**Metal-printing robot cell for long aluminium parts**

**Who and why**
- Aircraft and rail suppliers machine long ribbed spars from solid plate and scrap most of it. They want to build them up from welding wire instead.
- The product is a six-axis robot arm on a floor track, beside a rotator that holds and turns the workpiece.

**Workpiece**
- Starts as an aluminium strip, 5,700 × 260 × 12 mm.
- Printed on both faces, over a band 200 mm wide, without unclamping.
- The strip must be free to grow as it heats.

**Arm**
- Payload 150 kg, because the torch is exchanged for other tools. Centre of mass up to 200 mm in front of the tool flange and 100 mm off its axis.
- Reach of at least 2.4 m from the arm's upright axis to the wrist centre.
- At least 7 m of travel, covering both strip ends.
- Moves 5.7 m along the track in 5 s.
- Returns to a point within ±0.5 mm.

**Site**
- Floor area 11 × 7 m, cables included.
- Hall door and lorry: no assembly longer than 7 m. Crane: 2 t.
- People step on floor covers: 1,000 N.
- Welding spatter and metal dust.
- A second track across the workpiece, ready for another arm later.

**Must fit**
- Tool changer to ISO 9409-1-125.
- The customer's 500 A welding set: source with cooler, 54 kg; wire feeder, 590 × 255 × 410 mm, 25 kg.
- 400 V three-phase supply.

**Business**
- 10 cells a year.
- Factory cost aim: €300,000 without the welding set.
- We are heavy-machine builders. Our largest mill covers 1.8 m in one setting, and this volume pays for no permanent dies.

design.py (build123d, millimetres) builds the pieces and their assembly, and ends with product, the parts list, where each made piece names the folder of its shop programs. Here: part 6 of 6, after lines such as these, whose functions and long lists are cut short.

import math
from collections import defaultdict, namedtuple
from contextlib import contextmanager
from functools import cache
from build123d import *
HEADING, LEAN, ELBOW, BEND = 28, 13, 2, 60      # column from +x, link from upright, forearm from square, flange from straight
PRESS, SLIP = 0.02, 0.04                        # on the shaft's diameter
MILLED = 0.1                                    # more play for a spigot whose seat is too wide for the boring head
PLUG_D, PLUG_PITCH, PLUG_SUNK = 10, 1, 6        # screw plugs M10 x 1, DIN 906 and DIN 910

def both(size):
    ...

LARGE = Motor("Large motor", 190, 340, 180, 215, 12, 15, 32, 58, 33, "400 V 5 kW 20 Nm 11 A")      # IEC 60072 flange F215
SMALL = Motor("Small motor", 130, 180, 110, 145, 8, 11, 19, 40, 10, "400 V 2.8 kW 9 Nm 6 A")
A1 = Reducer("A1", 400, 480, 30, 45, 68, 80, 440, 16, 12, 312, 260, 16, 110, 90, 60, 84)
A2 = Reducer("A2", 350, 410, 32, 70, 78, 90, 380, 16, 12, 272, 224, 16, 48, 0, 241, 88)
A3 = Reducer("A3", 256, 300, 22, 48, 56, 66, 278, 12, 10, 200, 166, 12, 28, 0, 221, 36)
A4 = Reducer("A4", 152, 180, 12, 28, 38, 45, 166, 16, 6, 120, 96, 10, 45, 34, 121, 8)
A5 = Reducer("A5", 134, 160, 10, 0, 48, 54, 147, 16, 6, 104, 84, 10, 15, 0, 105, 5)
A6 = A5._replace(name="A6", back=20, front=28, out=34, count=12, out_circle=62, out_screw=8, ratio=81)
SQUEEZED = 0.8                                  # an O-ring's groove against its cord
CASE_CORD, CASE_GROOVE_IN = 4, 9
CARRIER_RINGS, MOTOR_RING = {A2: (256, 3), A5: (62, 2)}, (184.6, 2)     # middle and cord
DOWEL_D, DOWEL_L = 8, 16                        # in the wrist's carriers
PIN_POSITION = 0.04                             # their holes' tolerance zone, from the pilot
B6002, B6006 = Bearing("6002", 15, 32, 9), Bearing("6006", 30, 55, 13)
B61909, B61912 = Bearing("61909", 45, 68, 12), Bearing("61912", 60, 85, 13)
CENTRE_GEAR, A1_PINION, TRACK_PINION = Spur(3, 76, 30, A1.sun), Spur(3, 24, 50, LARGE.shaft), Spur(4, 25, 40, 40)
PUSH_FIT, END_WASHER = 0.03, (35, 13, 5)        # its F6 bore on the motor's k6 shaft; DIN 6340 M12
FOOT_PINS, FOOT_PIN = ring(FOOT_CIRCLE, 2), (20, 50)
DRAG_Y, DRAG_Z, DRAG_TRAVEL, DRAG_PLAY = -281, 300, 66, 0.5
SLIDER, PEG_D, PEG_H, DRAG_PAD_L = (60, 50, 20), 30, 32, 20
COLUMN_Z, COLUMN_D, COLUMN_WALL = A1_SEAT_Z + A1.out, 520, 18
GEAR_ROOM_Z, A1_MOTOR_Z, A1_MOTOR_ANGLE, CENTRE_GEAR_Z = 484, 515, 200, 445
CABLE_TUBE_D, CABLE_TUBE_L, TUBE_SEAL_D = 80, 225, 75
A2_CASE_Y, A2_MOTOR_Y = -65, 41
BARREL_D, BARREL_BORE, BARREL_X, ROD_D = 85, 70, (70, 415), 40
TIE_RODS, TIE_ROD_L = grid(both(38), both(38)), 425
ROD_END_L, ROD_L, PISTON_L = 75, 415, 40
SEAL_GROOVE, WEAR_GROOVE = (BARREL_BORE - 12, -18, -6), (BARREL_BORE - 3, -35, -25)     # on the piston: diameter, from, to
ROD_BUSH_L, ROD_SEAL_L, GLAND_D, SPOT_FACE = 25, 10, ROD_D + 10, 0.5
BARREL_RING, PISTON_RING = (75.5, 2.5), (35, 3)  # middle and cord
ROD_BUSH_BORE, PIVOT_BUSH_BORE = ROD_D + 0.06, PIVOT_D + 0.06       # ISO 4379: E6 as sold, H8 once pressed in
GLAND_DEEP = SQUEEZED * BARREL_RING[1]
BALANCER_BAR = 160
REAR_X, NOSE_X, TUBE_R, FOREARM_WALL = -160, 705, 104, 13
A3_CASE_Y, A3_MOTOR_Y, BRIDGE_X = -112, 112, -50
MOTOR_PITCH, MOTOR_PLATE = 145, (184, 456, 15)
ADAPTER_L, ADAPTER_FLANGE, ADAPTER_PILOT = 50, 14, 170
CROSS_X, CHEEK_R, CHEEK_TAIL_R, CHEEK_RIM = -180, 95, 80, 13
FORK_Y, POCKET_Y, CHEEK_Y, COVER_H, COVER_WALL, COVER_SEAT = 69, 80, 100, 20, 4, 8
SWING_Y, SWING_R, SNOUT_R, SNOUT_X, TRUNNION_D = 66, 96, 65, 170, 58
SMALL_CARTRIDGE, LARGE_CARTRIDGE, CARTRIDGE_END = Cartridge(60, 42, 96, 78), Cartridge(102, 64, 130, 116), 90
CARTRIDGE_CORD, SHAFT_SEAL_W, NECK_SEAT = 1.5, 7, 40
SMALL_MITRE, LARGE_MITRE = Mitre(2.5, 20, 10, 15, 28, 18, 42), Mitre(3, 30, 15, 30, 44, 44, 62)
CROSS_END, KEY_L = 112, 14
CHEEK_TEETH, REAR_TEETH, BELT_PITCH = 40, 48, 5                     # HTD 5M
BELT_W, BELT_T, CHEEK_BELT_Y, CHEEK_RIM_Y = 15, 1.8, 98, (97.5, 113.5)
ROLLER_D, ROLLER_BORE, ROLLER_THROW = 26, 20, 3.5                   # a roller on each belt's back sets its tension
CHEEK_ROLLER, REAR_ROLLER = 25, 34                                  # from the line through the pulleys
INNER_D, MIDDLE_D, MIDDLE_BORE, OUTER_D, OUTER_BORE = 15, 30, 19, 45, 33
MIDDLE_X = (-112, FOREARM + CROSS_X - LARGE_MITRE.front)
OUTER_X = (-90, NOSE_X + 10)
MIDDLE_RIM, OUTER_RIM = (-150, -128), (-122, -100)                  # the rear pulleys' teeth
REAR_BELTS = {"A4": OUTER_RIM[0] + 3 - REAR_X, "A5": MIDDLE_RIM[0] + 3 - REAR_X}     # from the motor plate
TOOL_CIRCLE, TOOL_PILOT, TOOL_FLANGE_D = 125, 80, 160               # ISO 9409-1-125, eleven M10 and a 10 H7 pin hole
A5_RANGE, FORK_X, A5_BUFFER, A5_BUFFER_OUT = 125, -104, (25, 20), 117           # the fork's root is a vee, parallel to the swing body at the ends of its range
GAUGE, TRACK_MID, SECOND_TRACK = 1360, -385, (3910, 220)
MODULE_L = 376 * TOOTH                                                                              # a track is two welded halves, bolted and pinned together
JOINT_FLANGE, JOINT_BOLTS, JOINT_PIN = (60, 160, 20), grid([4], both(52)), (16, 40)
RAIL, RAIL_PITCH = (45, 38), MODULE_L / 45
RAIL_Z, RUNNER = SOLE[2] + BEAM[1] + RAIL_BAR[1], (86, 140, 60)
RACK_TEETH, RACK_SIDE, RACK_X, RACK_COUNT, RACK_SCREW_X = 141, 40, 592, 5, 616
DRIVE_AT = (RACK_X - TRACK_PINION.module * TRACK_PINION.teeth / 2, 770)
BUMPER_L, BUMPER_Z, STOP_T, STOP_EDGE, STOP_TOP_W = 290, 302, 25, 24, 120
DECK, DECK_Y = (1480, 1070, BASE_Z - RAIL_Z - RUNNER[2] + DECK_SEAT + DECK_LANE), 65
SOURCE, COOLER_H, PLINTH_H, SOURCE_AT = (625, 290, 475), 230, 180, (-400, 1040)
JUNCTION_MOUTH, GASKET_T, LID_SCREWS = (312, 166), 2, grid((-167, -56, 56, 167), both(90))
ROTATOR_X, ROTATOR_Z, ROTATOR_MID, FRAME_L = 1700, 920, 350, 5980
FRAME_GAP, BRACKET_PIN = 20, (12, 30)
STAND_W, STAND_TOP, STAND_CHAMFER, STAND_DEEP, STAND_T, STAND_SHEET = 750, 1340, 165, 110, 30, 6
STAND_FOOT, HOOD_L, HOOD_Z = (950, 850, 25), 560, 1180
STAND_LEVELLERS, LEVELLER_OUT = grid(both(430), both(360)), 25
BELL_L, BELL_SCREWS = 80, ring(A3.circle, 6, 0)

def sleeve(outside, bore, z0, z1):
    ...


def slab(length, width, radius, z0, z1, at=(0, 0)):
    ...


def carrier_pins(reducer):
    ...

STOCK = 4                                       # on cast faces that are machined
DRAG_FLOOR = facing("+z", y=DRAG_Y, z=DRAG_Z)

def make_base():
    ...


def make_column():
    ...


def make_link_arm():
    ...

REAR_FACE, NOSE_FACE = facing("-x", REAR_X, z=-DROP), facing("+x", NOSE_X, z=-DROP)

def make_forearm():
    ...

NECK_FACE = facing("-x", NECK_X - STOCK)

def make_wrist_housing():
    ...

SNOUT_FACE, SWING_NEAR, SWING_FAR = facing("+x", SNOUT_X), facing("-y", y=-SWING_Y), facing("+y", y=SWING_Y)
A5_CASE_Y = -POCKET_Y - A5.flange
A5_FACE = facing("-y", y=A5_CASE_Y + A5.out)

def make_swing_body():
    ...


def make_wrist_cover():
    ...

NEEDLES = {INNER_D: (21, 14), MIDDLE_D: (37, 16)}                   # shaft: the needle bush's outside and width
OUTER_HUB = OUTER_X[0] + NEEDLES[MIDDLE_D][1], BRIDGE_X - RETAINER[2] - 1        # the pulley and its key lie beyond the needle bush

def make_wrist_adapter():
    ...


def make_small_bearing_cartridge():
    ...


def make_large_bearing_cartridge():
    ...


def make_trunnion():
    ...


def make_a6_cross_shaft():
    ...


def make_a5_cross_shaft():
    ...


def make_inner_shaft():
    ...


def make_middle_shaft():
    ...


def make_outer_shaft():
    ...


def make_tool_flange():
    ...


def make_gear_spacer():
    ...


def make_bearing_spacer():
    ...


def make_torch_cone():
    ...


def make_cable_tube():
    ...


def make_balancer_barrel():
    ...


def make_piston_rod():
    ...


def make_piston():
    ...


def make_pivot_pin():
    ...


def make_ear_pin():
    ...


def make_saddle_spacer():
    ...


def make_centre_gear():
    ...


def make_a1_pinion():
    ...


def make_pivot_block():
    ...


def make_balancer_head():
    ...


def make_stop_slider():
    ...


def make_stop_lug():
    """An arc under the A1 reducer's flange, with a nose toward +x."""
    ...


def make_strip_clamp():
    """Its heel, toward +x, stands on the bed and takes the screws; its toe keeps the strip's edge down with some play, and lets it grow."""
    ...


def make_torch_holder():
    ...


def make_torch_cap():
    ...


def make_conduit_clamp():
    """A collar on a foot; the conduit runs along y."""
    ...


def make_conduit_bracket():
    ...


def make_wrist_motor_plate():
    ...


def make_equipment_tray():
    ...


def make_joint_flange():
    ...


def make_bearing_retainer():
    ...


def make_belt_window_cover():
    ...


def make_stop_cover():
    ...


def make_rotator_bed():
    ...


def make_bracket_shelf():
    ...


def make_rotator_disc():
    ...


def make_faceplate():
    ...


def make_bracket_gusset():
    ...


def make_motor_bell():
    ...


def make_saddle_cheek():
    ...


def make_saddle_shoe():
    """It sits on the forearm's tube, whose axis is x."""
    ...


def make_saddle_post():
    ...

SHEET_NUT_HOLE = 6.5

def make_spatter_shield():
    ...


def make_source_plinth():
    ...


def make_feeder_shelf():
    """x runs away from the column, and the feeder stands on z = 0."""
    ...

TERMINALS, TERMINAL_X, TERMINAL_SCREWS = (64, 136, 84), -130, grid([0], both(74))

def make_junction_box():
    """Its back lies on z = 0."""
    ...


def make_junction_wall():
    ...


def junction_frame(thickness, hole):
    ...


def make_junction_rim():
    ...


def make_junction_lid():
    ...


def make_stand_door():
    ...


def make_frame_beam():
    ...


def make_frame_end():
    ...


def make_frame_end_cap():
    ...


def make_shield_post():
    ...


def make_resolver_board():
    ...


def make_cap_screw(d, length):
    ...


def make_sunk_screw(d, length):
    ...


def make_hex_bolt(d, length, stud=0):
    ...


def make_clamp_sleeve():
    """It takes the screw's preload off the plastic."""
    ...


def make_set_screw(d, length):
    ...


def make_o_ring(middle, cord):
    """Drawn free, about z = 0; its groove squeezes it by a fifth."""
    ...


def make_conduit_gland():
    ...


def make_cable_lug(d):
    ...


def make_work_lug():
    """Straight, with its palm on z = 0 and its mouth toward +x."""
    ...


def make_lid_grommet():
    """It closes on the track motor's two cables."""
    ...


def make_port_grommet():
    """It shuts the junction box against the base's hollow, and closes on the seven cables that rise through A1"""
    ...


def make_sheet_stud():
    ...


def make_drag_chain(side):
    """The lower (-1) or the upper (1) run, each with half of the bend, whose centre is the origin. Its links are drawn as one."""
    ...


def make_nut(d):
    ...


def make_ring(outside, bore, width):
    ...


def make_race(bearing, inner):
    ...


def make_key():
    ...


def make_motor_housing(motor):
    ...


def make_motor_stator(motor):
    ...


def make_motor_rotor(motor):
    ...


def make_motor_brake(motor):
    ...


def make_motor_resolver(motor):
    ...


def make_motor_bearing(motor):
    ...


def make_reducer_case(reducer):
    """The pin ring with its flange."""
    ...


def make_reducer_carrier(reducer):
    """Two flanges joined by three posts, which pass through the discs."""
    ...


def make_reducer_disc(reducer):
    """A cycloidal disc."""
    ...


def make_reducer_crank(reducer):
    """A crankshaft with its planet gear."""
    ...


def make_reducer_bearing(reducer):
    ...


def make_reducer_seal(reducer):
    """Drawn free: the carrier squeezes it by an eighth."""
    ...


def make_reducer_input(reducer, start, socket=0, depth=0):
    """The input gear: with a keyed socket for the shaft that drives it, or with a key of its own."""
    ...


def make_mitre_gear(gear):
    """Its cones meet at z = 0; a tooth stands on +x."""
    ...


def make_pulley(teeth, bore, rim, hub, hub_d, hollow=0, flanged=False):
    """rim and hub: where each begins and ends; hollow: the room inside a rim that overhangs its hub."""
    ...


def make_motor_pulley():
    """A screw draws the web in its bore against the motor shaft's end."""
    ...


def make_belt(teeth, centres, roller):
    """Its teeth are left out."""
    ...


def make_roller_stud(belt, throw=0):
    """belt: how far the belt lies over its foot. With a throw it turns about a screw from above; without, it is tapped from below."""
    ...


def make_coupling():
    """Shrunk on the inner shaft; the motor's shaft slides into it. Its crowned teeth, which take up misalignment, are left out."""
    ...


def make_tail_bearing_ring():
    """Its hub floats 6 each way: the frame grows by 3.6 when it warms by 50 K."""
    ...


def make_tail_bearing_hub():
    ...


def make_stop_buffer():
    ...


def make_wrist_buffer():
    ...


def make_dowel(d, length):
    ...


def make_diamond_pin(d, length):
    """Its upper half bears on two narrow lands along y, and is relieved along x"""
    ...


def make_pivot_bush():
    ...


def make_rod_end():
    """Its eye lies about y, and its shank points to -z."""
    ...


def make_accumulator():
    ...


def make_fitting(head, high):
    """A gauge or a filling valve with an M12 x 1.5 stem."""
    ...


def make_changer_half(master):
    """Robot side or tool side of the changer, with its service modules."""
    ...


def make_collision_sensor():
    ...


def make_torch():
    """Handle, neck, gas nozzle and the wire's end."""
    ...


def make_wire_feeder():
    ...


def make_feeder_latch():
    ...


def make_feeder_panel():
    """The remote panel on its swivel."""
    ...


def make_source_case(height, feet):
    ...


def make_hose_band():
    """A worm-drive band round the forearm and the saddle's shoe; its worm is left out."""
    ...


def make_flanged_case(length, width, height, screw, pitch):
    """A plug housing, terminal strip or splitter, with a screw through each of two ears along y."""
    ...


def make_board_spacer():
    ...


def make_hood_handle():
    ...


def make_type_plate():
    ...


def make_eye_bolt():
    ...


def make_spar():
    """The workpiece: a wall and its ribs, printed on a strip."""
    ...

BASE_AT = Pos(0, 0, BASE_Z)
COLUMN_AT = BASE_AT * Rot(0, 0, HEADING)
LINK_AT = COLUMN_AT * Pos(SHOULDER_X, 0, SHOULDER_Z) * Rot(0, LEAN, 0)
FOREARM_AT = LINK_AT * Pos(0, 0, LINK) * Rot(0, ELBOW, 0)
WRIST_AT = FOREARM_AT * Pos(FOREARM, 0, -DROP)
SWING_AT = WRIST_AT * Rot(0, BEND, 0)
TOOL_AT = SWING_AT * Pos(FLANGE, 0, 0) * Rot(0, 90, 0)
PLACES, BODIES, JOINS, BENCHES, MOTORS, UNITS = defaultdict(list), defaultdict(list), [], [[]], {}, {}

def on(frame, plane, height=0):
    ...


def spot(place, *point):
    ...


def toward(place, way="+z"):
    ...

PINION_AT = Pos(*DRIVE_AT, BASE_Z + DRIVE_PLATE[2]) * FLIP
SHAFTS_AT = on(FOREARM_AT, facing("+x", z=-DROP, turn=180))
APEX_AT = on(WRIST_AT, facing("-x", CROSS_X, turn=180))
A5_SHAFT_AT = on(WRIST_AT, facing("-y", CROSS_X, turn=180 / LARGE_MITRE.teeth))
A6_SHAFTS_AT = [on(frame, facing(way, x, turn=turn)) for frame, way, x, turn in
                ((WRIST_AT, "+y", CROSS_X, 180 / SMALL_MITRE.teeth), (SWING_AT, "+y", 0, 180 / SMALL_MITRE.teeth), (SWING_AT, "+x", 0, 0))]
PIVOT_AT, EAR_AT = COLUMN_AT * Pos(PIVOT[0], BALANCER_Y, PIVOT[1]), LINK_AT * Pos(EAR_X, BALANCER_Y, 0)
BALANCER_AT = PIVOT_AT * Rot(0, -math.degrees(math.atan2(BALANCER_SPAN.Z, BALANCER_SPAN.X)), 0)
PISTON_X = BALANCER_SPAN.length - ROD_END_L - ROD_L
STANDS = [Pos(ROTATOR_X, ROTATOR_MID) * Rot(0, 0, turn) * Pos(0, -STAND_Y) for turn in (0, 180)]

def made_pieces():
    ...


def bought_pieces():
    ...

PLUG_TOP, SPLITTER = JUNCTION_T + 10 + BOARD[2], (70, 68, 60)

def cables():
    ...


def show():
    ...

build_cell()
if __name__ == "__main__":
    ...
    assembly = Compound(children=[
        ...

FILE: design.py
        *[place * make_hex_bolt(16, STAND_FOOT[2], LEVELLER_OUT) for place in PLACES["Stand levelling screw"]],  # Stand levelling screw
        *[place * make_eye_bolt() for place in PLACES["Eye bolt"]],  # Eye bolt
        *[place * make_nut(16) for place in PLACES["Nut M16"]],  # Nut M16
        *[place * make_reducer_input(A3, 6 - STAND_T - BELL_L, LARGE.shaft, 52) for place in PLACES["Rotator input gear"]],  # Rotator input gear
        *[place * make_reducer_carrier(A3) for place in PLACES["A3 reducer carrier"]],  # A3 reducer carrier
        *[place * make_o_ring(A3.case - SQUEEZED * CASE_CORD, CASE_CORD) for place in PLACES["A3 case O-ring"]],  # A3 case O-ring
        *[place * make_reducer_case(A3) for place in PLACES["A3 reducer case"]],  # A3 reducer case
        *[place * make_reducer_seal(A3) for place in PLACES["A3 reducer seal"]],  # A3 reducer seal
        *[place * make_reducer_bearing(A3) for place in PLACES["A3 reducer bearing"]],  # A3 reducer bearing
        *[place * make_reducer_disc(A3) for place in PLACES["A3 reducer disc"]],  # A3 reducer disc
        *[place * make_reducer_crank(A3) for place in PLACES["A3 reducer crank"]],  # A3 reducer crank
        *[place * make_motor_bell() for place in PLACES["Motor bell"]],  # Motor bell
        *[place * make_rotator_disc() for place in PLACES["Rotator disc"]],  # Rotator disc
        *[place * make_stand_door() for place in PLACES["Stand door"]],  # Stand door
        *[place * make_faceplate() for place in PLACES["Faceplate"]],  # Faceplate
        *[place * make_bracket_shelf() for place in PLACES["Bracket shelf"]],  # Bracket shelf
        *[place * make_bracket_gusset() for place in PLACES["Bracket gusset"]],  # Bracket gusset
        *[place * make_tail_bearing_ring() for place in PLACES["Tail bearing ring"]],  # Tail bearing ring
        *[place * make_tail_bearing_hub() for place in PLACES["Tail bearing hub"]],  # Tail bearing hub
        *[place * make_work_lug() for place in PLACES["Work lug"]],  # Work lug
        *[place * make_frame_beam() for place in PLACES["Frame beam"]],  # Frame beam
        *[place * make_rotator_bed() for place in PLACES["Rotator bed"]],  # Rotator bed
        *[place * make_frame_end() for place in PLACES["Frame end"]],  # Frame end
        *[place * make_frame_end_cap() for place in PLACES["Frame end cap"]],  # Frame end cap
        *[place * make_spar() for place in PLACES["Spar"]],  # Spar
        *[place * make_column() for place in PLACES["Column"]],  # Column
        *[place * make_hex_bolt(10, 14) for place in PLACES["Oil plug"]],  # Oil plug
        *[place * make_reducer_input(A1, COLUMN_Z - CENTRE_GEAR_Z - CENTRE_GEAR.width, 0, 28) for place in PLACES["A1 input gear"]],  # A1 input gear
        *[place * make_reducer_carrier(A1) for place in PLACES["A1 reducer carrier"]],  # A1 reducer carrier
        *[place * make_o_ring(A1.case - SQUEEZED * CASE_CORD, CASE_CORD) for place in PLACES["A1 case O-ring"]],  # A1 case O-ring
        *[place * make_reducer_case(A1) for place in PLACES["A1 reducer case"]],  # A1 reducer case
        *[place * make_reducer_seal(A1) for place in PLACES["A1 reducer seal"]],  # A1 reducer seal
        *[place * make_reducer_bearing(A1) for place in PLACES["A1 reducer bearing"]],  # A1 reducer bearing
        *[place * make_reducer_disc(A1) for place in PLACES["A1 reducer disc"]],  # A1 reducer disc
        *[place * make_reducer_crank(A1) for place in PLACES["A1 reducer crank"]],  # A1 reducer crank
        *[place * make_centre_gear() for place in PLACES["Centre gear"]],  # Centre gear
        *[place * make_ring(A1.bore + 0.4, TUBE_SEAL_D - 1.8, 8) for place in PLACES["Tube seal"]],  # Tube seal
        *[place * make_base() for place in PLACES["Base"]],  # Base
        *[place * make_cable_tube() for place in PLACES["Cable tube"]],  # Cable tube
        *[place * make_a1_pinion() for place in PLACES["A1 pinion"]],  # A1 pinion
        *[place * make_ring(*END_WASHER) for place in PLACES["Pinion washer"]],  # Pinion washer
        *[place * make_link_arm() for place in PLACES["Link arm"]],  # Link arm
        *[place * make_reducer_input(A2, A2_CASE_Y - A2_MOTOR_Y + 6, LARGE.shaft, 52) for place in PLACES["A2 input gear"]],  # A2 input gear
        *[place * make_reducer_carrier(A2) for place in PLACES["A2 reducer carrier"]],  # A2 reducer carrier
        *[place * make_o_ring(A2.case - SQUEEZED * CASE_CORD, CASE_CORD) for place in PLACES["A2 case O-ring"]],  # A2 case O-ring
        *[place * make_o_ring(*CARRIER_RINGS[A2]) for place in PLACES["A2 carrier O-ring"]],  # A2 carrier O-ring
        *[place * make_reducer_case(A2) for place in PLACES["A2 reducer case"]],  # A2 reducer case
        *[place * make_reducer_seal(A2) for place in PLACES["A2 reducer seal"]],  # A2 reducer seal
        *[place * make_reducer_bearing(A2) for place in PLACES["A2 reducer bearing"]],  # A2 reducer bearing
        *[place * make_reducer_disc(A2) for place in PLACES["A2 reducer disc"]],  # A2 reducer disc
        *[place * make_reducer_crank(A2) for place in PLACES["A2 reducer crank"]],  # A2 reducer crank
        *[place * make_stop_buffer() for place in PLACES["Stop buffer"]],  # Stop buffer
        *[place * make_forearm() for place in PLACES["Forearm"]],  # Forearm
        *[place * make_reducer_input(A3, A3_CASE_Y - A3_MOTOR_Y + 6, LARGE.shaft, 52) for place in PLACES["A3 input gear"]],  # A3 input gear
        *[place * make_race(B61909, inner=True) for place in PLACES["Bearing 61909 inner"]],  # Bearing 61909 inner
        *[place * make_race(B61909, inner=False) for place in PLACES["Bearing 61909 outer"]],  # Bearing 61909 outer
        *[place * make_wrist_housing() for place in PLACES["Wrist housing"]],  # Wrist housing
        *[place * make_swing_body() for place in PLACES["Swing body"]],  # Swing body
        *[place * make_a6_cross_shaft() for place in PLACES["A6 cross shaft"]],  # A6 cross shaft
        *[place * make_key() for place in PLACES["Key"]],  # Key
        *[place * make_mitre_gear(SMALL_MITRE) for place in PLACES["Small mitre gear"]],  # Small mitre gear
        *[place * make_small_bearing_cartridge() for place in PLACES["Small bearing cartridge"]],  # Small bearing cartridge
        *[place * make_race(B6002, inner=True) for place in PLACES["Bearing 6002 inner"]],  # Bearing 6002 inner
        *[place * make_race(B6002, inner=False) for place in PLACES["Bearing 6002 outer"]],  # Bearing 6002 outer
        *[place * make_reducer_input(A6, CROSS_END - SNOUT_X - 20, INNER_D, 20) for place in PLACES["A6 input gear"]],  # A6 input gear
        *[place * make_reducer_carrier(A6) for place in PLACES["A6 reducer carrier"]],  # A6 reducer carrier
        *[place * make_reducer_case(A6) for place in PLACES["A6 reducer case"]],  # A6 reducer case
        *[place * make_reducer_seal(A6) for place in PLACES["A6 reducer seal"]],  # A6 reducer seal
        *[place * make_reducer_bearing(A6) for place in PLACES["A6 reducer bearing"]],  # A6 reducer bearing
        *[place * make_reducer_disc(A6) for place in PLACES["A6 reducer disc"]],  # A6 reducer disc
        *[place * make_reducer_crank(A6) for place in PLACES["A6 reducer crank"]],  # A6 reducer crank
        *[place * make_tool_flange() for place in PLACES["Tool flange"]],  # Tool flange
        *[place * make_reducer_input(A5, -CROSS_END - A5_CASE_Y, 0, 16) for place in PLACES["A5 input gear"]],  # A5 input gear
        *[place * make_reducer_carrier(A5) for place in PLACES["A5 reducer carrier"]],  # A5 reducer carrier
        *[place * make_reducer_case(A5) for place in PLACES["A5 reducer case"]],  # A5 reducer case
        *[place * make_reducer_seal(A5) for place in PLACES["A5 reducer seal"]],  # A5 reducer seal
        *[place * make_reducer_bearing(A5) for place in PLACES["A5 reducer bearing"]],  # A5 reducer bearing
        *[place * make_reducer_disc(A5) for place in PLACES["A5 reducer disc"]],  # A5 reducer disc
        *[place * make_reducer_crank(A5) for place in PLACES["A5 reducer crank"]],  # A5 reducer crank
        *[place * make_race(B61912, inner=True) for place in PLACES["Bearing 61912 inner"]],  # Bearing 61912 inner
        *[place * make_race(B61912, inner=False) for place in PLACES["Bearing 61912 outer"]],  # Bearing 61912 outer
        *[place * make_trunnion() for place in PLACES["Trunnion"]],  # Trunnion
        *[place * make_race(B6006, inner=True) for place in PLACES["Bearing 6006 inner"]],  # Bearing 6006 inner
        *[place * make_race(B6006, inner=False) for place in PLACES["Bearing 6006 outer"]],  # Bearing 6006 outer
        *[place * make_wrist_adapter() for place in PLACES["Wrist adapter"]],  # Wrist adapter
        *[place * make_reducer_input(A4, OUTER_X[1] - NOSE_X - ADAPTER_L - 25, OUTER_D, 25) for place in PLACES["A4 input gear"]],  # A4 input gear
        *[place * make_reducer_carrier(A4) for place in PLACES["A4 reducer carrier"]],  # A4 reducer carrier
        *[place * make_reducer_case(A4) for place in PLACES["A4 reducer case"]],  # A4 reducer case
        *[place * make_reducer_seal(A4) for place in PLACES["A4 reducer seal"]],  # A4 reducer seal
        *[place * make_reducer_bearing(A4) for place in PLACES["A4 reducer bearing"]],  # A4 reducer bearing
        *[place * make_reducer_disc(A4) for place in PLACES["A4 reducer disc"]],  # A4 reducer disc
        *[place * make_reducer_crank(A4) for place in PLACES["A4 reducer crank"]],  # A4 reducer crank
        *[place * make_middle_shaft() for place in PLACES["Middle shaft"]],  # Middle shaft
        *[place * make_ring(MIDDLE_BORE - 0.2, INNER_D + 0.1, 15) for place in PLACES["Steady bush"]],  # Steady bush
        *[place * make_ring(NEEDLES[INNER_D][0] + PRESS, INNER_D + SLIP, NEEDLES[INNER_D][1]) for place in PLACES["Needle bush 15"]],  # Needle bush 15
        *[place * make_mitre_gear(LARGE_MITRE) for place in PLACES["Large mitre gear"]],  # Large mitre gear
        *[place * make_inner_shaft() for place in PLACES["Inner shaft"]],  # Inner shaft
        *[place * make_ring(26, INNER_D + 0.2, 1.9) for place in PLACES["Thrust washer"]],  # Thrust washer
        *[place * make_a5_cross_shaft() for place in PLACES["A5 cross shaft"]],  # A5 cross shaft
        *[place * make_large_bearing_cartridge() for place in PLACES["Large bearing cartridge"]],  # Large bearing cartridge
        *[place * make_pulley(CHEEK_TEETH, INNER_D, CHEEK_RIM_Y, (CARTRIDGE_END, CROSS_END), 20, flanged=True) for place in PLACES["Flanged pulley"]],  # Flanged pulley
        *[place * make_pulley(CHEEK_TEETH, INNER_D, CHEEK_RIM_Y, (CARTRIDGE_END, CROSS_END), 20) for place in PLACES["Cheek pulley"]],  # Cheek pulley
        *[place * make_belt(CHEEK_TEETH, -CROSS_X, CHEEK_ROLLER) for place in PLACES["Cheek belt"]],  # Cheek belt
        *[place * make_roller_stud(CHEEK_BELT_Y - POCKET_Y, ROLLER_THROW) for place in PLACES["Cheek roller stud"]],  # Cheek roller stud
        *[place * make_ring(ROLLER_D, ROLLER_BORE + SLIP, BELT_W + 2) for place in PLACES["Tension roller"]],  # Tension roller
        *[place * make_wrist_cover() for place in PLACES["Wrist cover"]],  # Wrist cover
        *[place * make_outer_shaft() for place in PLACES["Outer shaft"]],  # Outer shaft
        *[place * make_ring(NEEDLES[MIDDLE_D][0] + PRESS, MIDDLE_D + SLIP, NEEDLES[MIDDLE_D][1]) for place in PLACES["Needle bush 30"]],  # Needle bush 30
        *[place * make_pulley(REAR_TEETH, OUTER_D, OUTER_RIM, OUTER_HUB, 60, 48, flanged=True) for place in PLACES["Outer pulley"]],  # Outer pulley
        *[place * make_pulley(REAR_TEETH, MIDDLE_D, MIDDLE_RIM, (MIDDLE_X[0], OUTER_X[0] - 3), 46, 36, flanged=True) for place in PLACES["Middle pulley"]],  # Middle pulley
        *[place * make_coupling() for place in PLACES["Coupling"]],  # Coupling
        *[place * make_belt(REAR_TEETH, MOTOR_PITCH, REAR_ROLLER) for place in PLACES["Motor belt"]],  # Motor belt
        *[place * make_wrist_motor_plate() for place in PLACES["Wrist motor plate"]],  # Wrist motor plate

        *[place * make_roller_stud(REAR_BELTS["A4"]) for place in PLACES["A4 roller stud"]],  # A4 roller stud
        *[place * make_roller_stud(REAR_BELTS["A5"]) for place in PLACES["A5 roller stud"]],  # A5 roller stud
        *[place * make_motor_rotor(SMALL) for place in PLACES["Small motor rotor"]],  # Small motor rotor
        *[place * make_motor_housing(SMALL) for place in PLACES["Small motor housing"]],  # Small motor housing
        *[place * make_motor_stator(SMALL) for place in PLACES["Small motor stator"]],  # Small motor stator
        *[place * make_motor_brake(SMALL) for place in PLACES["Small motor brake"]],  # Small motor brake
        *[place * make_motor_resolver(SMALL) for place in PLACES["Small motor resolver"]],  # Small motor resolver
        *[place * make_motor_bearing(SMALL) for place in PLACES["Small motor bearing"]],  # Small motor bearing
        *[place * make_motor_pulley() for place in PLACES["Motor pulley"]],  # Motor pulley
        *[place * make_flanged_case(*SPLITTER, 6, 84) for place in PLACES["Harness splitter"]],  # Harness splitter
        *[place * make_pivot_block() for place in PLACES["Pivot block"]],  # Pivot block
        *[place * make_pivot_bush() for place in PLACES["Pivot bush"]],  # Pivot bush
        *[place * make_balancer_barrel() for place in PLACES["Balancer barrel"]],  # Balancer barrel
        *[place * make_piston() for place in PLACES["Piston"]],  # Piston
        *[place * make_ring(BARREL_BORE + 0.4, BARREL_BORE - 13.2, 12) for place in PLACES["Piston seal"]],  # Piston seal
        *[place * make_o_ring(*PISTON_RING) for place in PLACES["Piston O-ring"]],  # Piston O-ring
        *[place * make_piston_rod() for place in PLACES["Piston rod"]],  # Piston rod
        *[place * sleeve(12, 0, -TIE_ROD_L, 0) for place in PLACES["Tie rod"]],  # Tie rod
        *[place * make_balancer_head() for place in PLACES["Balancer head"]],  # Balancer head
        *[place * make_ring(ROD_D + 10.4, ROD_D - 1.4, 10) for place in PLACES["Rod seal"]],  # Rod seal
        *[place * make_ring(ROD_D + 10.4, ROD_D - 1.2, 5) for place in PLACES["Rod wiper"]],  # Rod wiper
        *[place * make_o_ring(*BARREL_RING) for place in PLACES["Barrel O-ring"]],  # Barrel O-ring
        *[place * make_nut(12) for place in PLACES["Nut M12"]],  # Nut M12
        *[place * make_rod_end() for place in PLACES["Rod end"]],  # Rod end
        *[place * make_accumulator() for place in PLACES["Accumulator"]],  # Accumulator
        *[place * make_fitting(14, 5) for place in PLACES["Filling valve"]],  # Filling valve
        *[place * make_fitting(40, 30) for place in PLACES["Pressure gauge"]],  # Pressure gauge
        *[place * make_pivot_pin() for place in PLACES["Pivot pin"]],  # Pivot pin
        *[place * make_ear_pin() for place in PLACES["Ear pin"]],  # Ear pin
        *[place * make_set_screw(10, 16) for place in PLACES["Set screw"]],  # Set screw
        *[place * make_hex_bolt(24, 70) for place in PLACES["Base bolt"]],  # Base bolt
        *[place * make_junction_box() for place in PLACES["Junction box"]],  # Junction box
        *[place * make_cable_lug(8) for place in PLACES["Earth lug"]],  # Earth lug
        *[place * make_flanged_case(*TERMINALS, 5, 148) for place in PLACES["Terminal strip"]],  # Terminal strip
        *[place * make_board_spacer() for place in PLACES["Board spacer"]],  # Board spacer
        *[place * make_resolver_board() for place in PLACES["Resolver board"]],  # Resolver board
        *[place * make_junction_lid() for place in PLACES["Junction lid"]],  # Junction lid
        *[place * make_lid_grommet() for place in PLACES["Lid grommet"]],  # Lid grommet
        *[place * make_port_grommet() for place in PLACES["Port grommet"]],  # Port grommet
        *[place * make_conduit_clamp() for place in PLACES["Conduit clamp"]],  # Conduit clamp
        *[place * make_clamp_sleeve() for place in PLACES["Clamp sleeve"]],  # Clamp sleeve
        *[place * make_conduit_bracket() for place in PLACES["Conduit bracket"]],  # Conduit bracket
        *[place * make_nut(8) for place in PLACES["Nut M8"]],  # Nut M8
        *[place * make_saddle_shoe() for place in PLACES["Saddle shoe"]],  # Saddle shoe
        *[place * make_hose_band() for place in PLACES["Hose band"]],  # Hose band
        *[place * make_saddle_cheek() for place in PLACES["Saddle cheek"]],  # Saddle cheek
        *[place * make_saddle_spacer() for place in PLACES["Saddle spacer"]],  # Saddle spacer
        *[place * make_saddle_post() for place in PLACES["Saddle post"]],  # Saddle post
        *[place * make_nut(6) for place in PLACES["Nut M6"]],  # Nut M6
        *[place * make_feeder_shelf() for place in PLACES["Feeder shelf"]],  # Feeder shelf
        *[place * make_conduit_gland() for place in PLACES["Conduit gland"]],  # Conduit gland
        *[place * make_wire_feeder() for place in PLACES["Wire feeder"]],  # Wire feeder
        *[place * make_feeder_panel() for place in PLACES["Feeder panel"]],  # Feeder panel
        *[place * make_feeder_latch() for place in PLACES["Feeder latch"]],  # Feeder latch
        *[place * make_changer_half(True) for place in PLACES["Changer robot side"]],  # Changer robot side
        *[place * make_changer_half(False) for place in PLACES["Changer tool side"]],  # Changer tool side
        *[place * make_torch_cone() for place in PLACES["Torch cone"]],  # Torch cone
        *[place * make_collision_sensor() for place in PLACES["Collision sensor"]],  # Collision sensor
        *[place * make_torch_holder() for place in PLACES["Torch holder"]],  # Torch holder
        *[place * make_torch() for place in PLACES["Torch"]],  # Torch
        *[place * make_torch_cap() for place in PLACES["Torch cap"]],  # Torch cap
        *[place * make_equipment_tray() for place in PLACES["Equipment tray"]],  # Equipment tray
        *[place * make_spatter_shield() for place in PLACES["Spatter shield"]],  # Spatter shield
        *[place * make_shield_post() for place in PLACES["Shield post"]],  # Shield post
        *[place * make_source_plinth() for place in PLACES["Source plinth"]],  # Source plinth
        *[place * make_source_case(COOLER_H, True) for place in PLACES["Torch cooler"]],  # Torch cooler
        *[place * make_source_case(SOURCE[2], False) for place in PLACES["Welding source"]],  # Welding source
        *[place * make_joint_flange() for place in PLACES["Joint flange"]],  # Joint flange
        *[place * make_bearing_retainer() for place in PLACES["Bearing retainer"]],  # Bearing retainer
        *[place * make_belt_window_cover() for place in PLACES["Belt window cover"]],  # Belt window cover
        *[place * make_stop_cover() for place in PLACES["Stop cover"]],  # Stop cover
        *[place * make_stop_slider() for place in PLACES["Stop slider"]],  # Stop slider
        *[place * make_stop_lug() for place in PLACES["Stop lug"]],  # Stop lug
        *[place * make_strip_clamp() for place in PLACES["Strip clamp"]],  # Strip clamp
        *[place * make_gear_spacer() for place in PLACES["Gear spacer"]],  # Gear spacer
        *[place * make_bearing_spacer() for place in PLACES["Bearing spacer"]],  # Bearing spacer
        *[place * make_junction_wall() for place in PLACES["Junction wall"]],  # Junction wall
        *[place * make_junction_rim() for place in PLACES["Junction rim"]],  # Junction rim
        *[place * make_sheet_stud() for place in PLACES["Sheet stud"]],  # Sheet stud
        *[place * make_wrist_buffer() for place in PLACES["Wrist buffer"]],  # Wrist buffer
        *[place * make_drag_chain(-1) for place in PLACES["Drag chain lower run"]],  # Drag chain lower run
        *[place * make_drag_chain(1) for place in PLACES["Drag chain upper run"]],  # Drag chain upper run
        *[place * junction_frame(GASKET_T + 0.4, SHEET_NUT_HOLE) for place in PLACES["Lid gasket"]],  # Lid gasket
        *[place * make_o_ring(*CARRIER_RINGS[A5]) for place in PLACES["A5 carrier O-ring"]],  # A5 carrier O-ring
        *[place * make_o_ring(SMALL_CARTRIDGE.nose + CARTRIDGE_CORD, CARTRIDGE_CORD) for place in PLACES["Small cartridge O-ring"]],  # Small cartridge O-ring
        *[place * make_o_ring(LARGE_CARTRIDGE.nose + CARTRIDGE_CORD, CARTRIDGE_CORD) for place in PLACES["Large cartridge O-ring"]],  # Large cartridge O-ring
        *[place * make_ring(28.4, INNER_D - 1.4, SHAFT_SEAL_W) for place in PLACES["Shaft seal 15"]],  # Shaft seal 15
        *[place * make_ring(47.4, MIDDLE_D - 1.8, SHAFT_SEAL_W) for place in PLACES["Shaft seal 30"]],  # Shaft seal 30
        *[place * make_ring(BARREL_BORE - 2 * SLIP, WEAR_GROOVE[0], WEAR_GROOVE[2] - WEAR_GROOVE[1]) for place in PLACES["Wear ring"]],  # Wear ring
        *[place * make_ring(GLAND_D + 2 * PRESS, ROD_BUSH_BORE, ROD_BUSH_L) for place in PLACES["Rod bush"]],  # Rod bush
        *[place * make_set_screw(PLUG_D, 8) for place in PLACES["Sunk plug"]],  # Sunk plug
        *[place * slab(DRAG_PAD_L, SLIDER[1], 8, 0, SLIDER[2]) for place in PLACES["Stop pad"]],  # Stop pad
        *[place * make_sunk_screw(8, 25) for place in PLACES["Stop cover screw"]],  # Stop cover screw
        *[place * make_dowel(DOWEL_D, DOWEL_L) for place in PLACES["Dowel 8x16"]],  # Dowel 8x16
        *[place * make_dowel(DOWEL_D, 20) for place in PLACES["Dowel 8x20"]],  # Dowel 8x20
        *[place * make_dowel(*BRACKET_PIN) for place in PLACES["Dowel 12x30"]],  # Dowel 12x30
        *[place * make_dowel(*JOINT_PIN) for place in PLACES["Dowel 16x40"]],  # Dowel 16x40
        *[place * make_dowel(*FOOT_PIN) for place in PLACES["Dowel 20x50"]],  # Dowel 20x50
        *[place * make_diamond_pin(DOWEL_D, DOWEL_L) for place in PLACES["Diamond pin 8x16"]],  # Diamond pin 8x16
        *[place * make_diamond_pin(DOWEL_D, 20) for place in PLACES["Diamond pin 8x20"]],  # Diamond pin 8x20
        *[place * make_diamond_pin(*BRACKET_PIN) for place in PLACES["Diamond pin 12x30"]],  # Diamond pin 12x30
        *[place * make_diamond_pin(*FOOT_PIN) for place in PLACES["Diamond pin 20x50"]],  # Diamond pin 20x50
        *[place * make_hood_handle() for place in PLACES["Hood handle"]],  # Hood handle
        *[place * make_type_plate() for place in PLACES["Type plate"]],  # Type plate
        *[place * make_cap_screw(3, 6) for place in PLACES["Screw M3x6"]],  # Screw M3x6
        *[place * make_cap_screw(5, 10) for place in PLACES["Screw M5x10"]],  # Screw M5x10
        *[place * make_cap_screw(5, 12) for place in PLACES["Screw M5x12"]],  # Screw M5x12
        *[place * make_cap_screw(5, 16) for place in PLACES["Screw M5x16"]],  # Screw M5x16
        *[place * make_cap_screw(5, 20) for place in PLACES["Screw M5x20"]],  # Screw M5x20
        *[place * make_cap_screw(6, 10) for place in PLACES["Screw M6x10"]],  # Screw M6x10
        *[place * make_cap_screw(6, 12) for place in PLACES["Screw M6x12"]],  # Screw M6x12
        *[place * make_cap_screw(6, 16) for place in PLACES["Screw M6x16"]],  # Screw M6x16
        *[place * make_cap_screw(6, 20) for place in PLACES["Screw M6x20"]],  # Screw M6x20
        *[place * make_cap_screw(6, 25) for place in PLACES["Screw M6x25"]],  # Screw M6x25
        *[place * make_cap_screw(6, 30) for place in PLACES["Screw M6x30"]],  # Screw M6x30
        *[place * make_cap_screw(6, 35) for place in PLACES["Screw M6x35"]],  # Screw M6x35
        *[place * make_cap_screw(6, 40) for place in PLACES["Screw M6x40"]],  # Screw M6x40
        *[place * make_cap_screw(6, 45) for place in PLACES["Screw M6x45"]],  # Screw M6x45
        *[place * make_cap_screw(8, 16) for place in PLACES["Screw M8x16"]],  # Screw M8x16
        *[place * make_cap_screw(8, 20) for place in PLACES["Screw M8x20"]],  # Screw M8x20
        *[place * make_cap_screw(8, 25) for place in PLACES["Screw M8x25"]],  # Screw M8x25
        *[place * make_cap_screw(8, 30) for place in PLACES["Screw M8x30"]],  # Screw M8x30
        *[place * make_cap_screw(8, 60) for place in PLACES["Screw M8x60"]],  # Screw M8x60
        *[place * make_cap_screw(8, 65) for place in PLACES["Screw M8x65"]],  # Screw M8x65
        *[place * make_cap_screw(10, 30) for place in PLACES["Screw M10x30"]],  # Screw M10x30
        *[place * make_cap_screw(10, 35) for place in PLACES["Screw M10x35"]],  # Screw M10x35
        *[place * make_cap_screw(10, 40) for place in PLACES["Screw M10x40"]],  # Screw M10x40
        *[place * make_cap_screw(10, 50) for place in PLACES["Screw M10x50"]],  # Screw M10x50
        *[place * make_cap_screw(10, 60) for place in PLACES["Screw M10x60"]],  # Screw M10x60
        *[place * make_cap_screw(10, 80) for place in PLACES["Screw M10x80"]],  # Screw M10x80
        *[place * make_cap_screw(10, 100) for place in PLACES["Screw M10x100"]],  # Screw M10x100
        *[place * make_cap_screw(12, 30) for place in PLACES["Screw M12x30"]],  # Screw M12x30
        *[place * make_cap_screw(12, 35) for place in PLACES["Screw M12x35"]],  # Screw M12x35
        *[place * make_cap_screw(12, 40) for place in PLACES["Screw M12x40"]],  # Screw M12x40
        *[place * make_cap_screw(12, 45) for place in PLACES["Screw M12x45"]],  # Screw M12x45
        *[place * make_cap_screw(12, 50) for place in PLACES["Screw M12x50"]],  # Screw M12x50
        *[place * make_cap_screw(12, 75) for place in PLACES["Screw M12x75"]],  # Screw M12x75
        *[place * make_cap_screw(12, 130) for place in PLACES["Screw M12x130"]],  # Screw M12x130
        *[place * make_cap_screw(16, 50) for place in PLACES["Screw M16x50"]],  # Screw M16x50
        *[place * make_cap_screw(16, 55) for place in PLACES["Screw M16x55"]],  # Screw M16x55
        *[place * make_cap_screw(16, 60) for place in PLACES["Screw M16x60"]],  # Screw M16x60
        *[place * make_cap_screw(16, 160) for place in PLACES["Screw M16x160"]],  # Screw M16x160
    ])

    def hinge(name, fixed, moving, place, way="+z", limits=None, pose=0):
        """limits: the controller's, counted from its zero; pose: where the axis stands as drawn."""
        return {"name": name, "type": "hinge", "on": fixed, "moves": moving, "at": spot(place), "axis": toward(place, way),
                **({"range": [end - pose for end in limits]} if limits else {})}

    def spindle(body, fixed, place, way="+z"):
        return hinge(body, fixed, body, place, way)

    def drive(axis, rated, peak, speed, **more):
        motor, _, place = MOTORS[axis]
        number = PLACES[f"{motor.name} housing"].index(place) + 1
        return {"joint": axis, "by": [f"{motor.name} stator-{number}", f"{motor.name} rotor-{number}"], "rated": rated, "peak": peak, "speed": speed, "brake": True, **more}

    def copies(*pieces):
        return [f"{piece}-{k + 1}" for piece in pieces for k in range(len(PLACES[piece]))]

    def pin_holes(floor, reducer):
        """They are placed from the carrier's pilot and its floor."""
        radius = (reducer.carrier + MILLED) / 2
        return {"datums": [spot(floor.location, radius - 5, 0, 0), spot(floor.location, radius, 0, 2)],
                "features": [{"at": spot(floor.location, *at, -DOWEL_L / 4), "size": "H7", "position": PIN_POSITION} for at in carrier_pins(reducer)]}

    TRAVEL = [TRACK_MID - DECK_Y + end for end in both(MODULE_L - BUMPER_L - DECK[1] / 2)]
    STROKE = [BARREL_X[0] + PISTON_L - PISTON_X, BARREL_X[1] + GLAND_DEEP - PISTON_X]
    TORCH_LIFTED = {"A3": -30}      # clear of the fixture and the stands
    product = {
        "name": "Wire-arc metal printing robot on a track, with rotator",
        "yearly": 10,
        "pieces": made_pieces() | bought_pieces(),
        "bodies": BODIES,
        # The welds are MAG fillets, TIG on stainless sheet. Screws in the arm and the drives are class 12.9, with thread locker, on degreased faces.
        "joins": JOINS,
        # The hinges' ranges are the controller's, before the tighter limits that hoses and saddle set on A4, A5 and A6.
        # A1, A2, A3 and A5 meet buffers 1 to 4 degrees beyond them.
        "joints": [
            {"name": "Track", "type": "slide", "on": "frame", "moves": "carriage", "at": [GAUGE / 2, 0, RAIL_Z + RAIL[1] / 2], "axis": [0, 1, 0], "range": TRAVEL, "after": TORCH_LIFTED},
            hinge("A1", "carriage", "column", BASE_AT * Pos(0, 0, COLUMN_Z), "+z", both(185), HEADING - 90),
            hinge("A2", "column", "link", LINK_AT * Pos(0, A2_CASE_Y, 0), "+y", (-146, 0), LEAN - 90),
            hinge("A3", "link", "forearm", FOREARM_AT * Pos(0, A3_CASE_Y, 0), "+y", (-119, 155), ELBOW + 90),
            hinge("A4", "forearm", "wrist", on(FOREARM_AT, NOSE_FACE, ADAPTER_L), "+z", both(350)),
            hinge("A5", "wrist", "swing", WRIST_AT, "+y", both(A5_RANGE), BEND),
            hinge("A6", "swing", "flange", on(SWING_AT, SNOUT_FACE), "+z", both(350)),
            hinge("Rotator", "frame", "rotator", STANDS[0] * Pos(0, 0, ROTATOR_Z), "+y", both(180)) | {"after": TORCH_LIFTED},
            *[spindle(f"{axis} rotor", body, place) for axis, (_, body, place) in MOTORS.items() if axis != "A6"],
            spindle("pinion", "carriage", PINION_AT),
            spindle("A1 input", "column", COLUMN_AT * Pos(0, 0, COLUMN_Z)),
            spindle("A4 shaft", "forearm", SHAFTS_AT),
            spindle("A5 shaft", "wrist", APEX_AT),
            spindle("A5 cross shaft", "wrist", A5_SHAFT_AT),
            spindle("A5 input", "wrist", WRIST_AT, "-y"),
            spindle("A6 shaft", "wrist", APEX_AT),
            spindle("A6 cross shaft", "wrist", A6_SHAFTS_AT[0]),
            spindle("A6 pivot shaft", "swing", A6_SHAFTS_AT[1]),
            spindle("A6 input", "swing", A6_SHAFTS_AT[2]),
            {"name": "A1 drag stop", "type": "slide", "on": "carriage", "moves": "stop slider", "at": spot(on(BASE_AT, DRAG_FLOOR), 0, 0, SLIDER[2] / 2), "axis": [1, 0, 0], "range": both(DRAG_TRAVEL)},
            hinge("balancer swing", "column", "cylinder", PIVOT_AT, "+y"),
            {"name": "balancer stroke", "type": "slide", "on": "cylinder", "moves": "rod", "at": spot(BALANCER_AT, BARREL_X[1], 0, 0), "axis": toward(BALANCER_AT, "+x"), "range": STROKE}],
        "loops": [{"between": ["rod", "link"], "at": spot(EAR_AT), "axis": toward(EAR_AT, "+y")}],
        "stops": [*[{"joint": "Track", "at": end, "between": ["Carriage deck-1", f"Track bumper-{k}"]} for end, k in zip(TRAVEL, (1, 2))],
                  *[{"joint": "A1 drag stop", "at": end, "between": ["Stop slider-1", f"Stop pad-{k}"]} for end, k in zip(both(DRAG_TRAVEL), (1, 2))],
                  *[{"joint": "balancer stroke", "at": end, "between": ["Piston-1", piece]} for end, piece in zip(STROKE, ("Pivot block-1", "Balancer head-1"))]],
        "followers": [{"joint": "A1 drag stop", "between": ["Stop slider-1", "Stop lug-1"], "pushed": True}],
        "couples": [
            {"follows": "pinion", "drive": "Track", "ratio": 1 / math.radians(RACK_X - DRIVE_AT[0]), "between": ["Track pinion-1", "Rack-3"]},     # it runs on all five lengths
            {"follows": "Track rotor", "drive": "pinion", "ratio": 10, "between": UNITS["Track"], "unit": True},
            *[{"follows": follower, "drive": axis, "ratio": ratio, "between": UNITS[axis], "unit": True} for axis, follower, ratio in (
                ("A1", "A1 input", -A1.ratio), ("A2", "A2 rotor", -A2.ratio), ("A3", "A3 rotor", A3.ratio), ("A4", "A4 shaft", A4.ratio),
                ("A5", "A5 input", -A5.ratio), ("A6", "A6 input", A6.ratio), ("Rotator", "Rotator rotor", A3.ratio))],
            {"follows": "A1 rotor", "drive": "A1 input", "ratio": CENTRE_GEAR.teeth / A1_PINION.teeth, "between": ["A1 pinion-1", "Centre gear-1"]},
            {"follows": "A4 rotor", "drive": "A4 shaft", "between": ["Motor pulley-1", "Outer pulley-1"], "belt": "Motor belt-1"},
            {"follows": "A5 cross shaft", "drive": "A5 input", "between": ["Flanged pulley-1", "Cheek pulley-1"], "belt": "Cheek belt-1"},
            {"follows": "A5 shaft", "drive": "A5 cross shaft", "ratio": -1, "between": ["Large mitre gear-1", "Large mitre gear-2"]},
            {"follows": "A5 rotor", "drive": "A5 shaft", "between": ["Motor pulley-2", "Middle pulley-1"], "belt": "Motor belt-2"},
            {"follows": "A6 pivot shaft", "drive": "A6 input", "ratio": -1, "between": ["Small mitre gear-2", "Small mitre gear-1"]},
            {"follows": "A6 cross shaft", "drive": "A6 pivot shaft", "between": ["Flanged pulley-2", "Cheek pulley-2"], "belt": "Cheek belt-2"},
            {"follows": "A6 shaft", "drive": "A6 cross shaft", "ratio": -1, "between": ["Small mitre gear-3", "Small mitre gear-4"]}],
        # Rated: the motor's torque times the ratio at 85%. Peak: three times that, or what the gearing bears where that is less.
        # The A6 motor turns with A5 as well as with A4; the couples leave out what one wrist axis adds to the next
        "drives": [drive("Track", 3400, 9000, 1890), drive("A1", 3200, 8000, 105), drive("A2", 4090, 12000, 90), drive("A3", 3700, 9300, 95),
                   drive("A4", 900, 1500, 170), drive("A5", 800, 1400, 170, **{"with": "A4"}), drive("A6", 600, 1000, 238, **{"with": "A4"}), drive("Rotator", 3700, 9300, 40)],
        "tools": [{"on": "Tool flange-1", "at": spot(TOOL_AT), "payload_kg": 150}],
        # The controller's cabinet is left out; its cables end at the sockets in the chain trough and on the headstock's door.
        # It holds a breaker or fuse for each rail. Earth: the M8 screw in the base, and a core in every motor and mains cable.
        # Rails: 600 V DC link from 3 x 400 V, 32 A, to eight servo drives in the cabinet; 24 V, 10 A for the brakes; 24 V, 1 A for the resolver board,
        #   which makes its own 12 V, 5 V and 3.3 V; 3 x 400 V, 35 A for the welding source, which gives 500 A to the torch and 55 V, 4 A to the feeder.
        # Track, A1, A2, A3 (11 A, 33 A peak; 2.5 mm2) and A4, A5, A6 (6 A, 18 A peak; 1 mm2): drive - trailing motor cable (21 phases, earth, three brake
        #   circuits of 1 mm2: track, A1 with A2, A3 to A6) - terminal block - a lead each; those of A3 to A6 run as one 15-core trunk to the splitter on the forearm.
        #   Their resolvers and winding sensors go the same way to the resolver board, which has a converter for each, keeps the turn counts through a power cut,
        #   and reports every 125 us by the trailing data cable. The rotator's motor, brake and resolver go to the connector on the headstock's door.
        # Collision sensor and tool changer: stop input and valve outputs - trailing data cable - terminal block - tool cable - conduit - thin loop at the wrist.
        #   The changer's air line takes the same way, and is drawn as one with those cables
        # Welding current: source - link hose - feeder - torch hose - arc - strip - lug under its end - work lead through the tail bearing's bore
        #   - floor lead - trailing return lead. Argon: trough - trailing hose - source, then with the cooling water through link hose and torch hose.
        # The cell's two-channel stop circuit opens the drives' contactors, drops the brakes and ends arc and wire feed.
        # The torch hoses hang with the slack that printing needs, less than the whole ranges of A4 and A6 would take
        "cables": cables(),
        "order": BENCHES[0],
        "tolerances": {"Wrist housing": pin_holes(NECK_FACE.offset(-STOCK), A4), "Swing body": pin_holes(A5_FACE, A5)},
        "show": show(),
        "stands": False,
        "mounted": copies("Sole plate", "Chain trough", "Stand foot plate"),     # their floor anchors are left out
        # The arm's 1,275 kg; the rest is an estimate: two tracks 3,900, carriage with welding gear 850, rotator with its frame 2,330.
        "spec": {"grams": 8_355_000, "volts": 400, "mates": [["Tool flange-1", f"PCD {TOOL_CIRCLE}"]], "loads": [{"in": "Balancer barrel-1", "bar": BALANCER_BAR}]},
    }
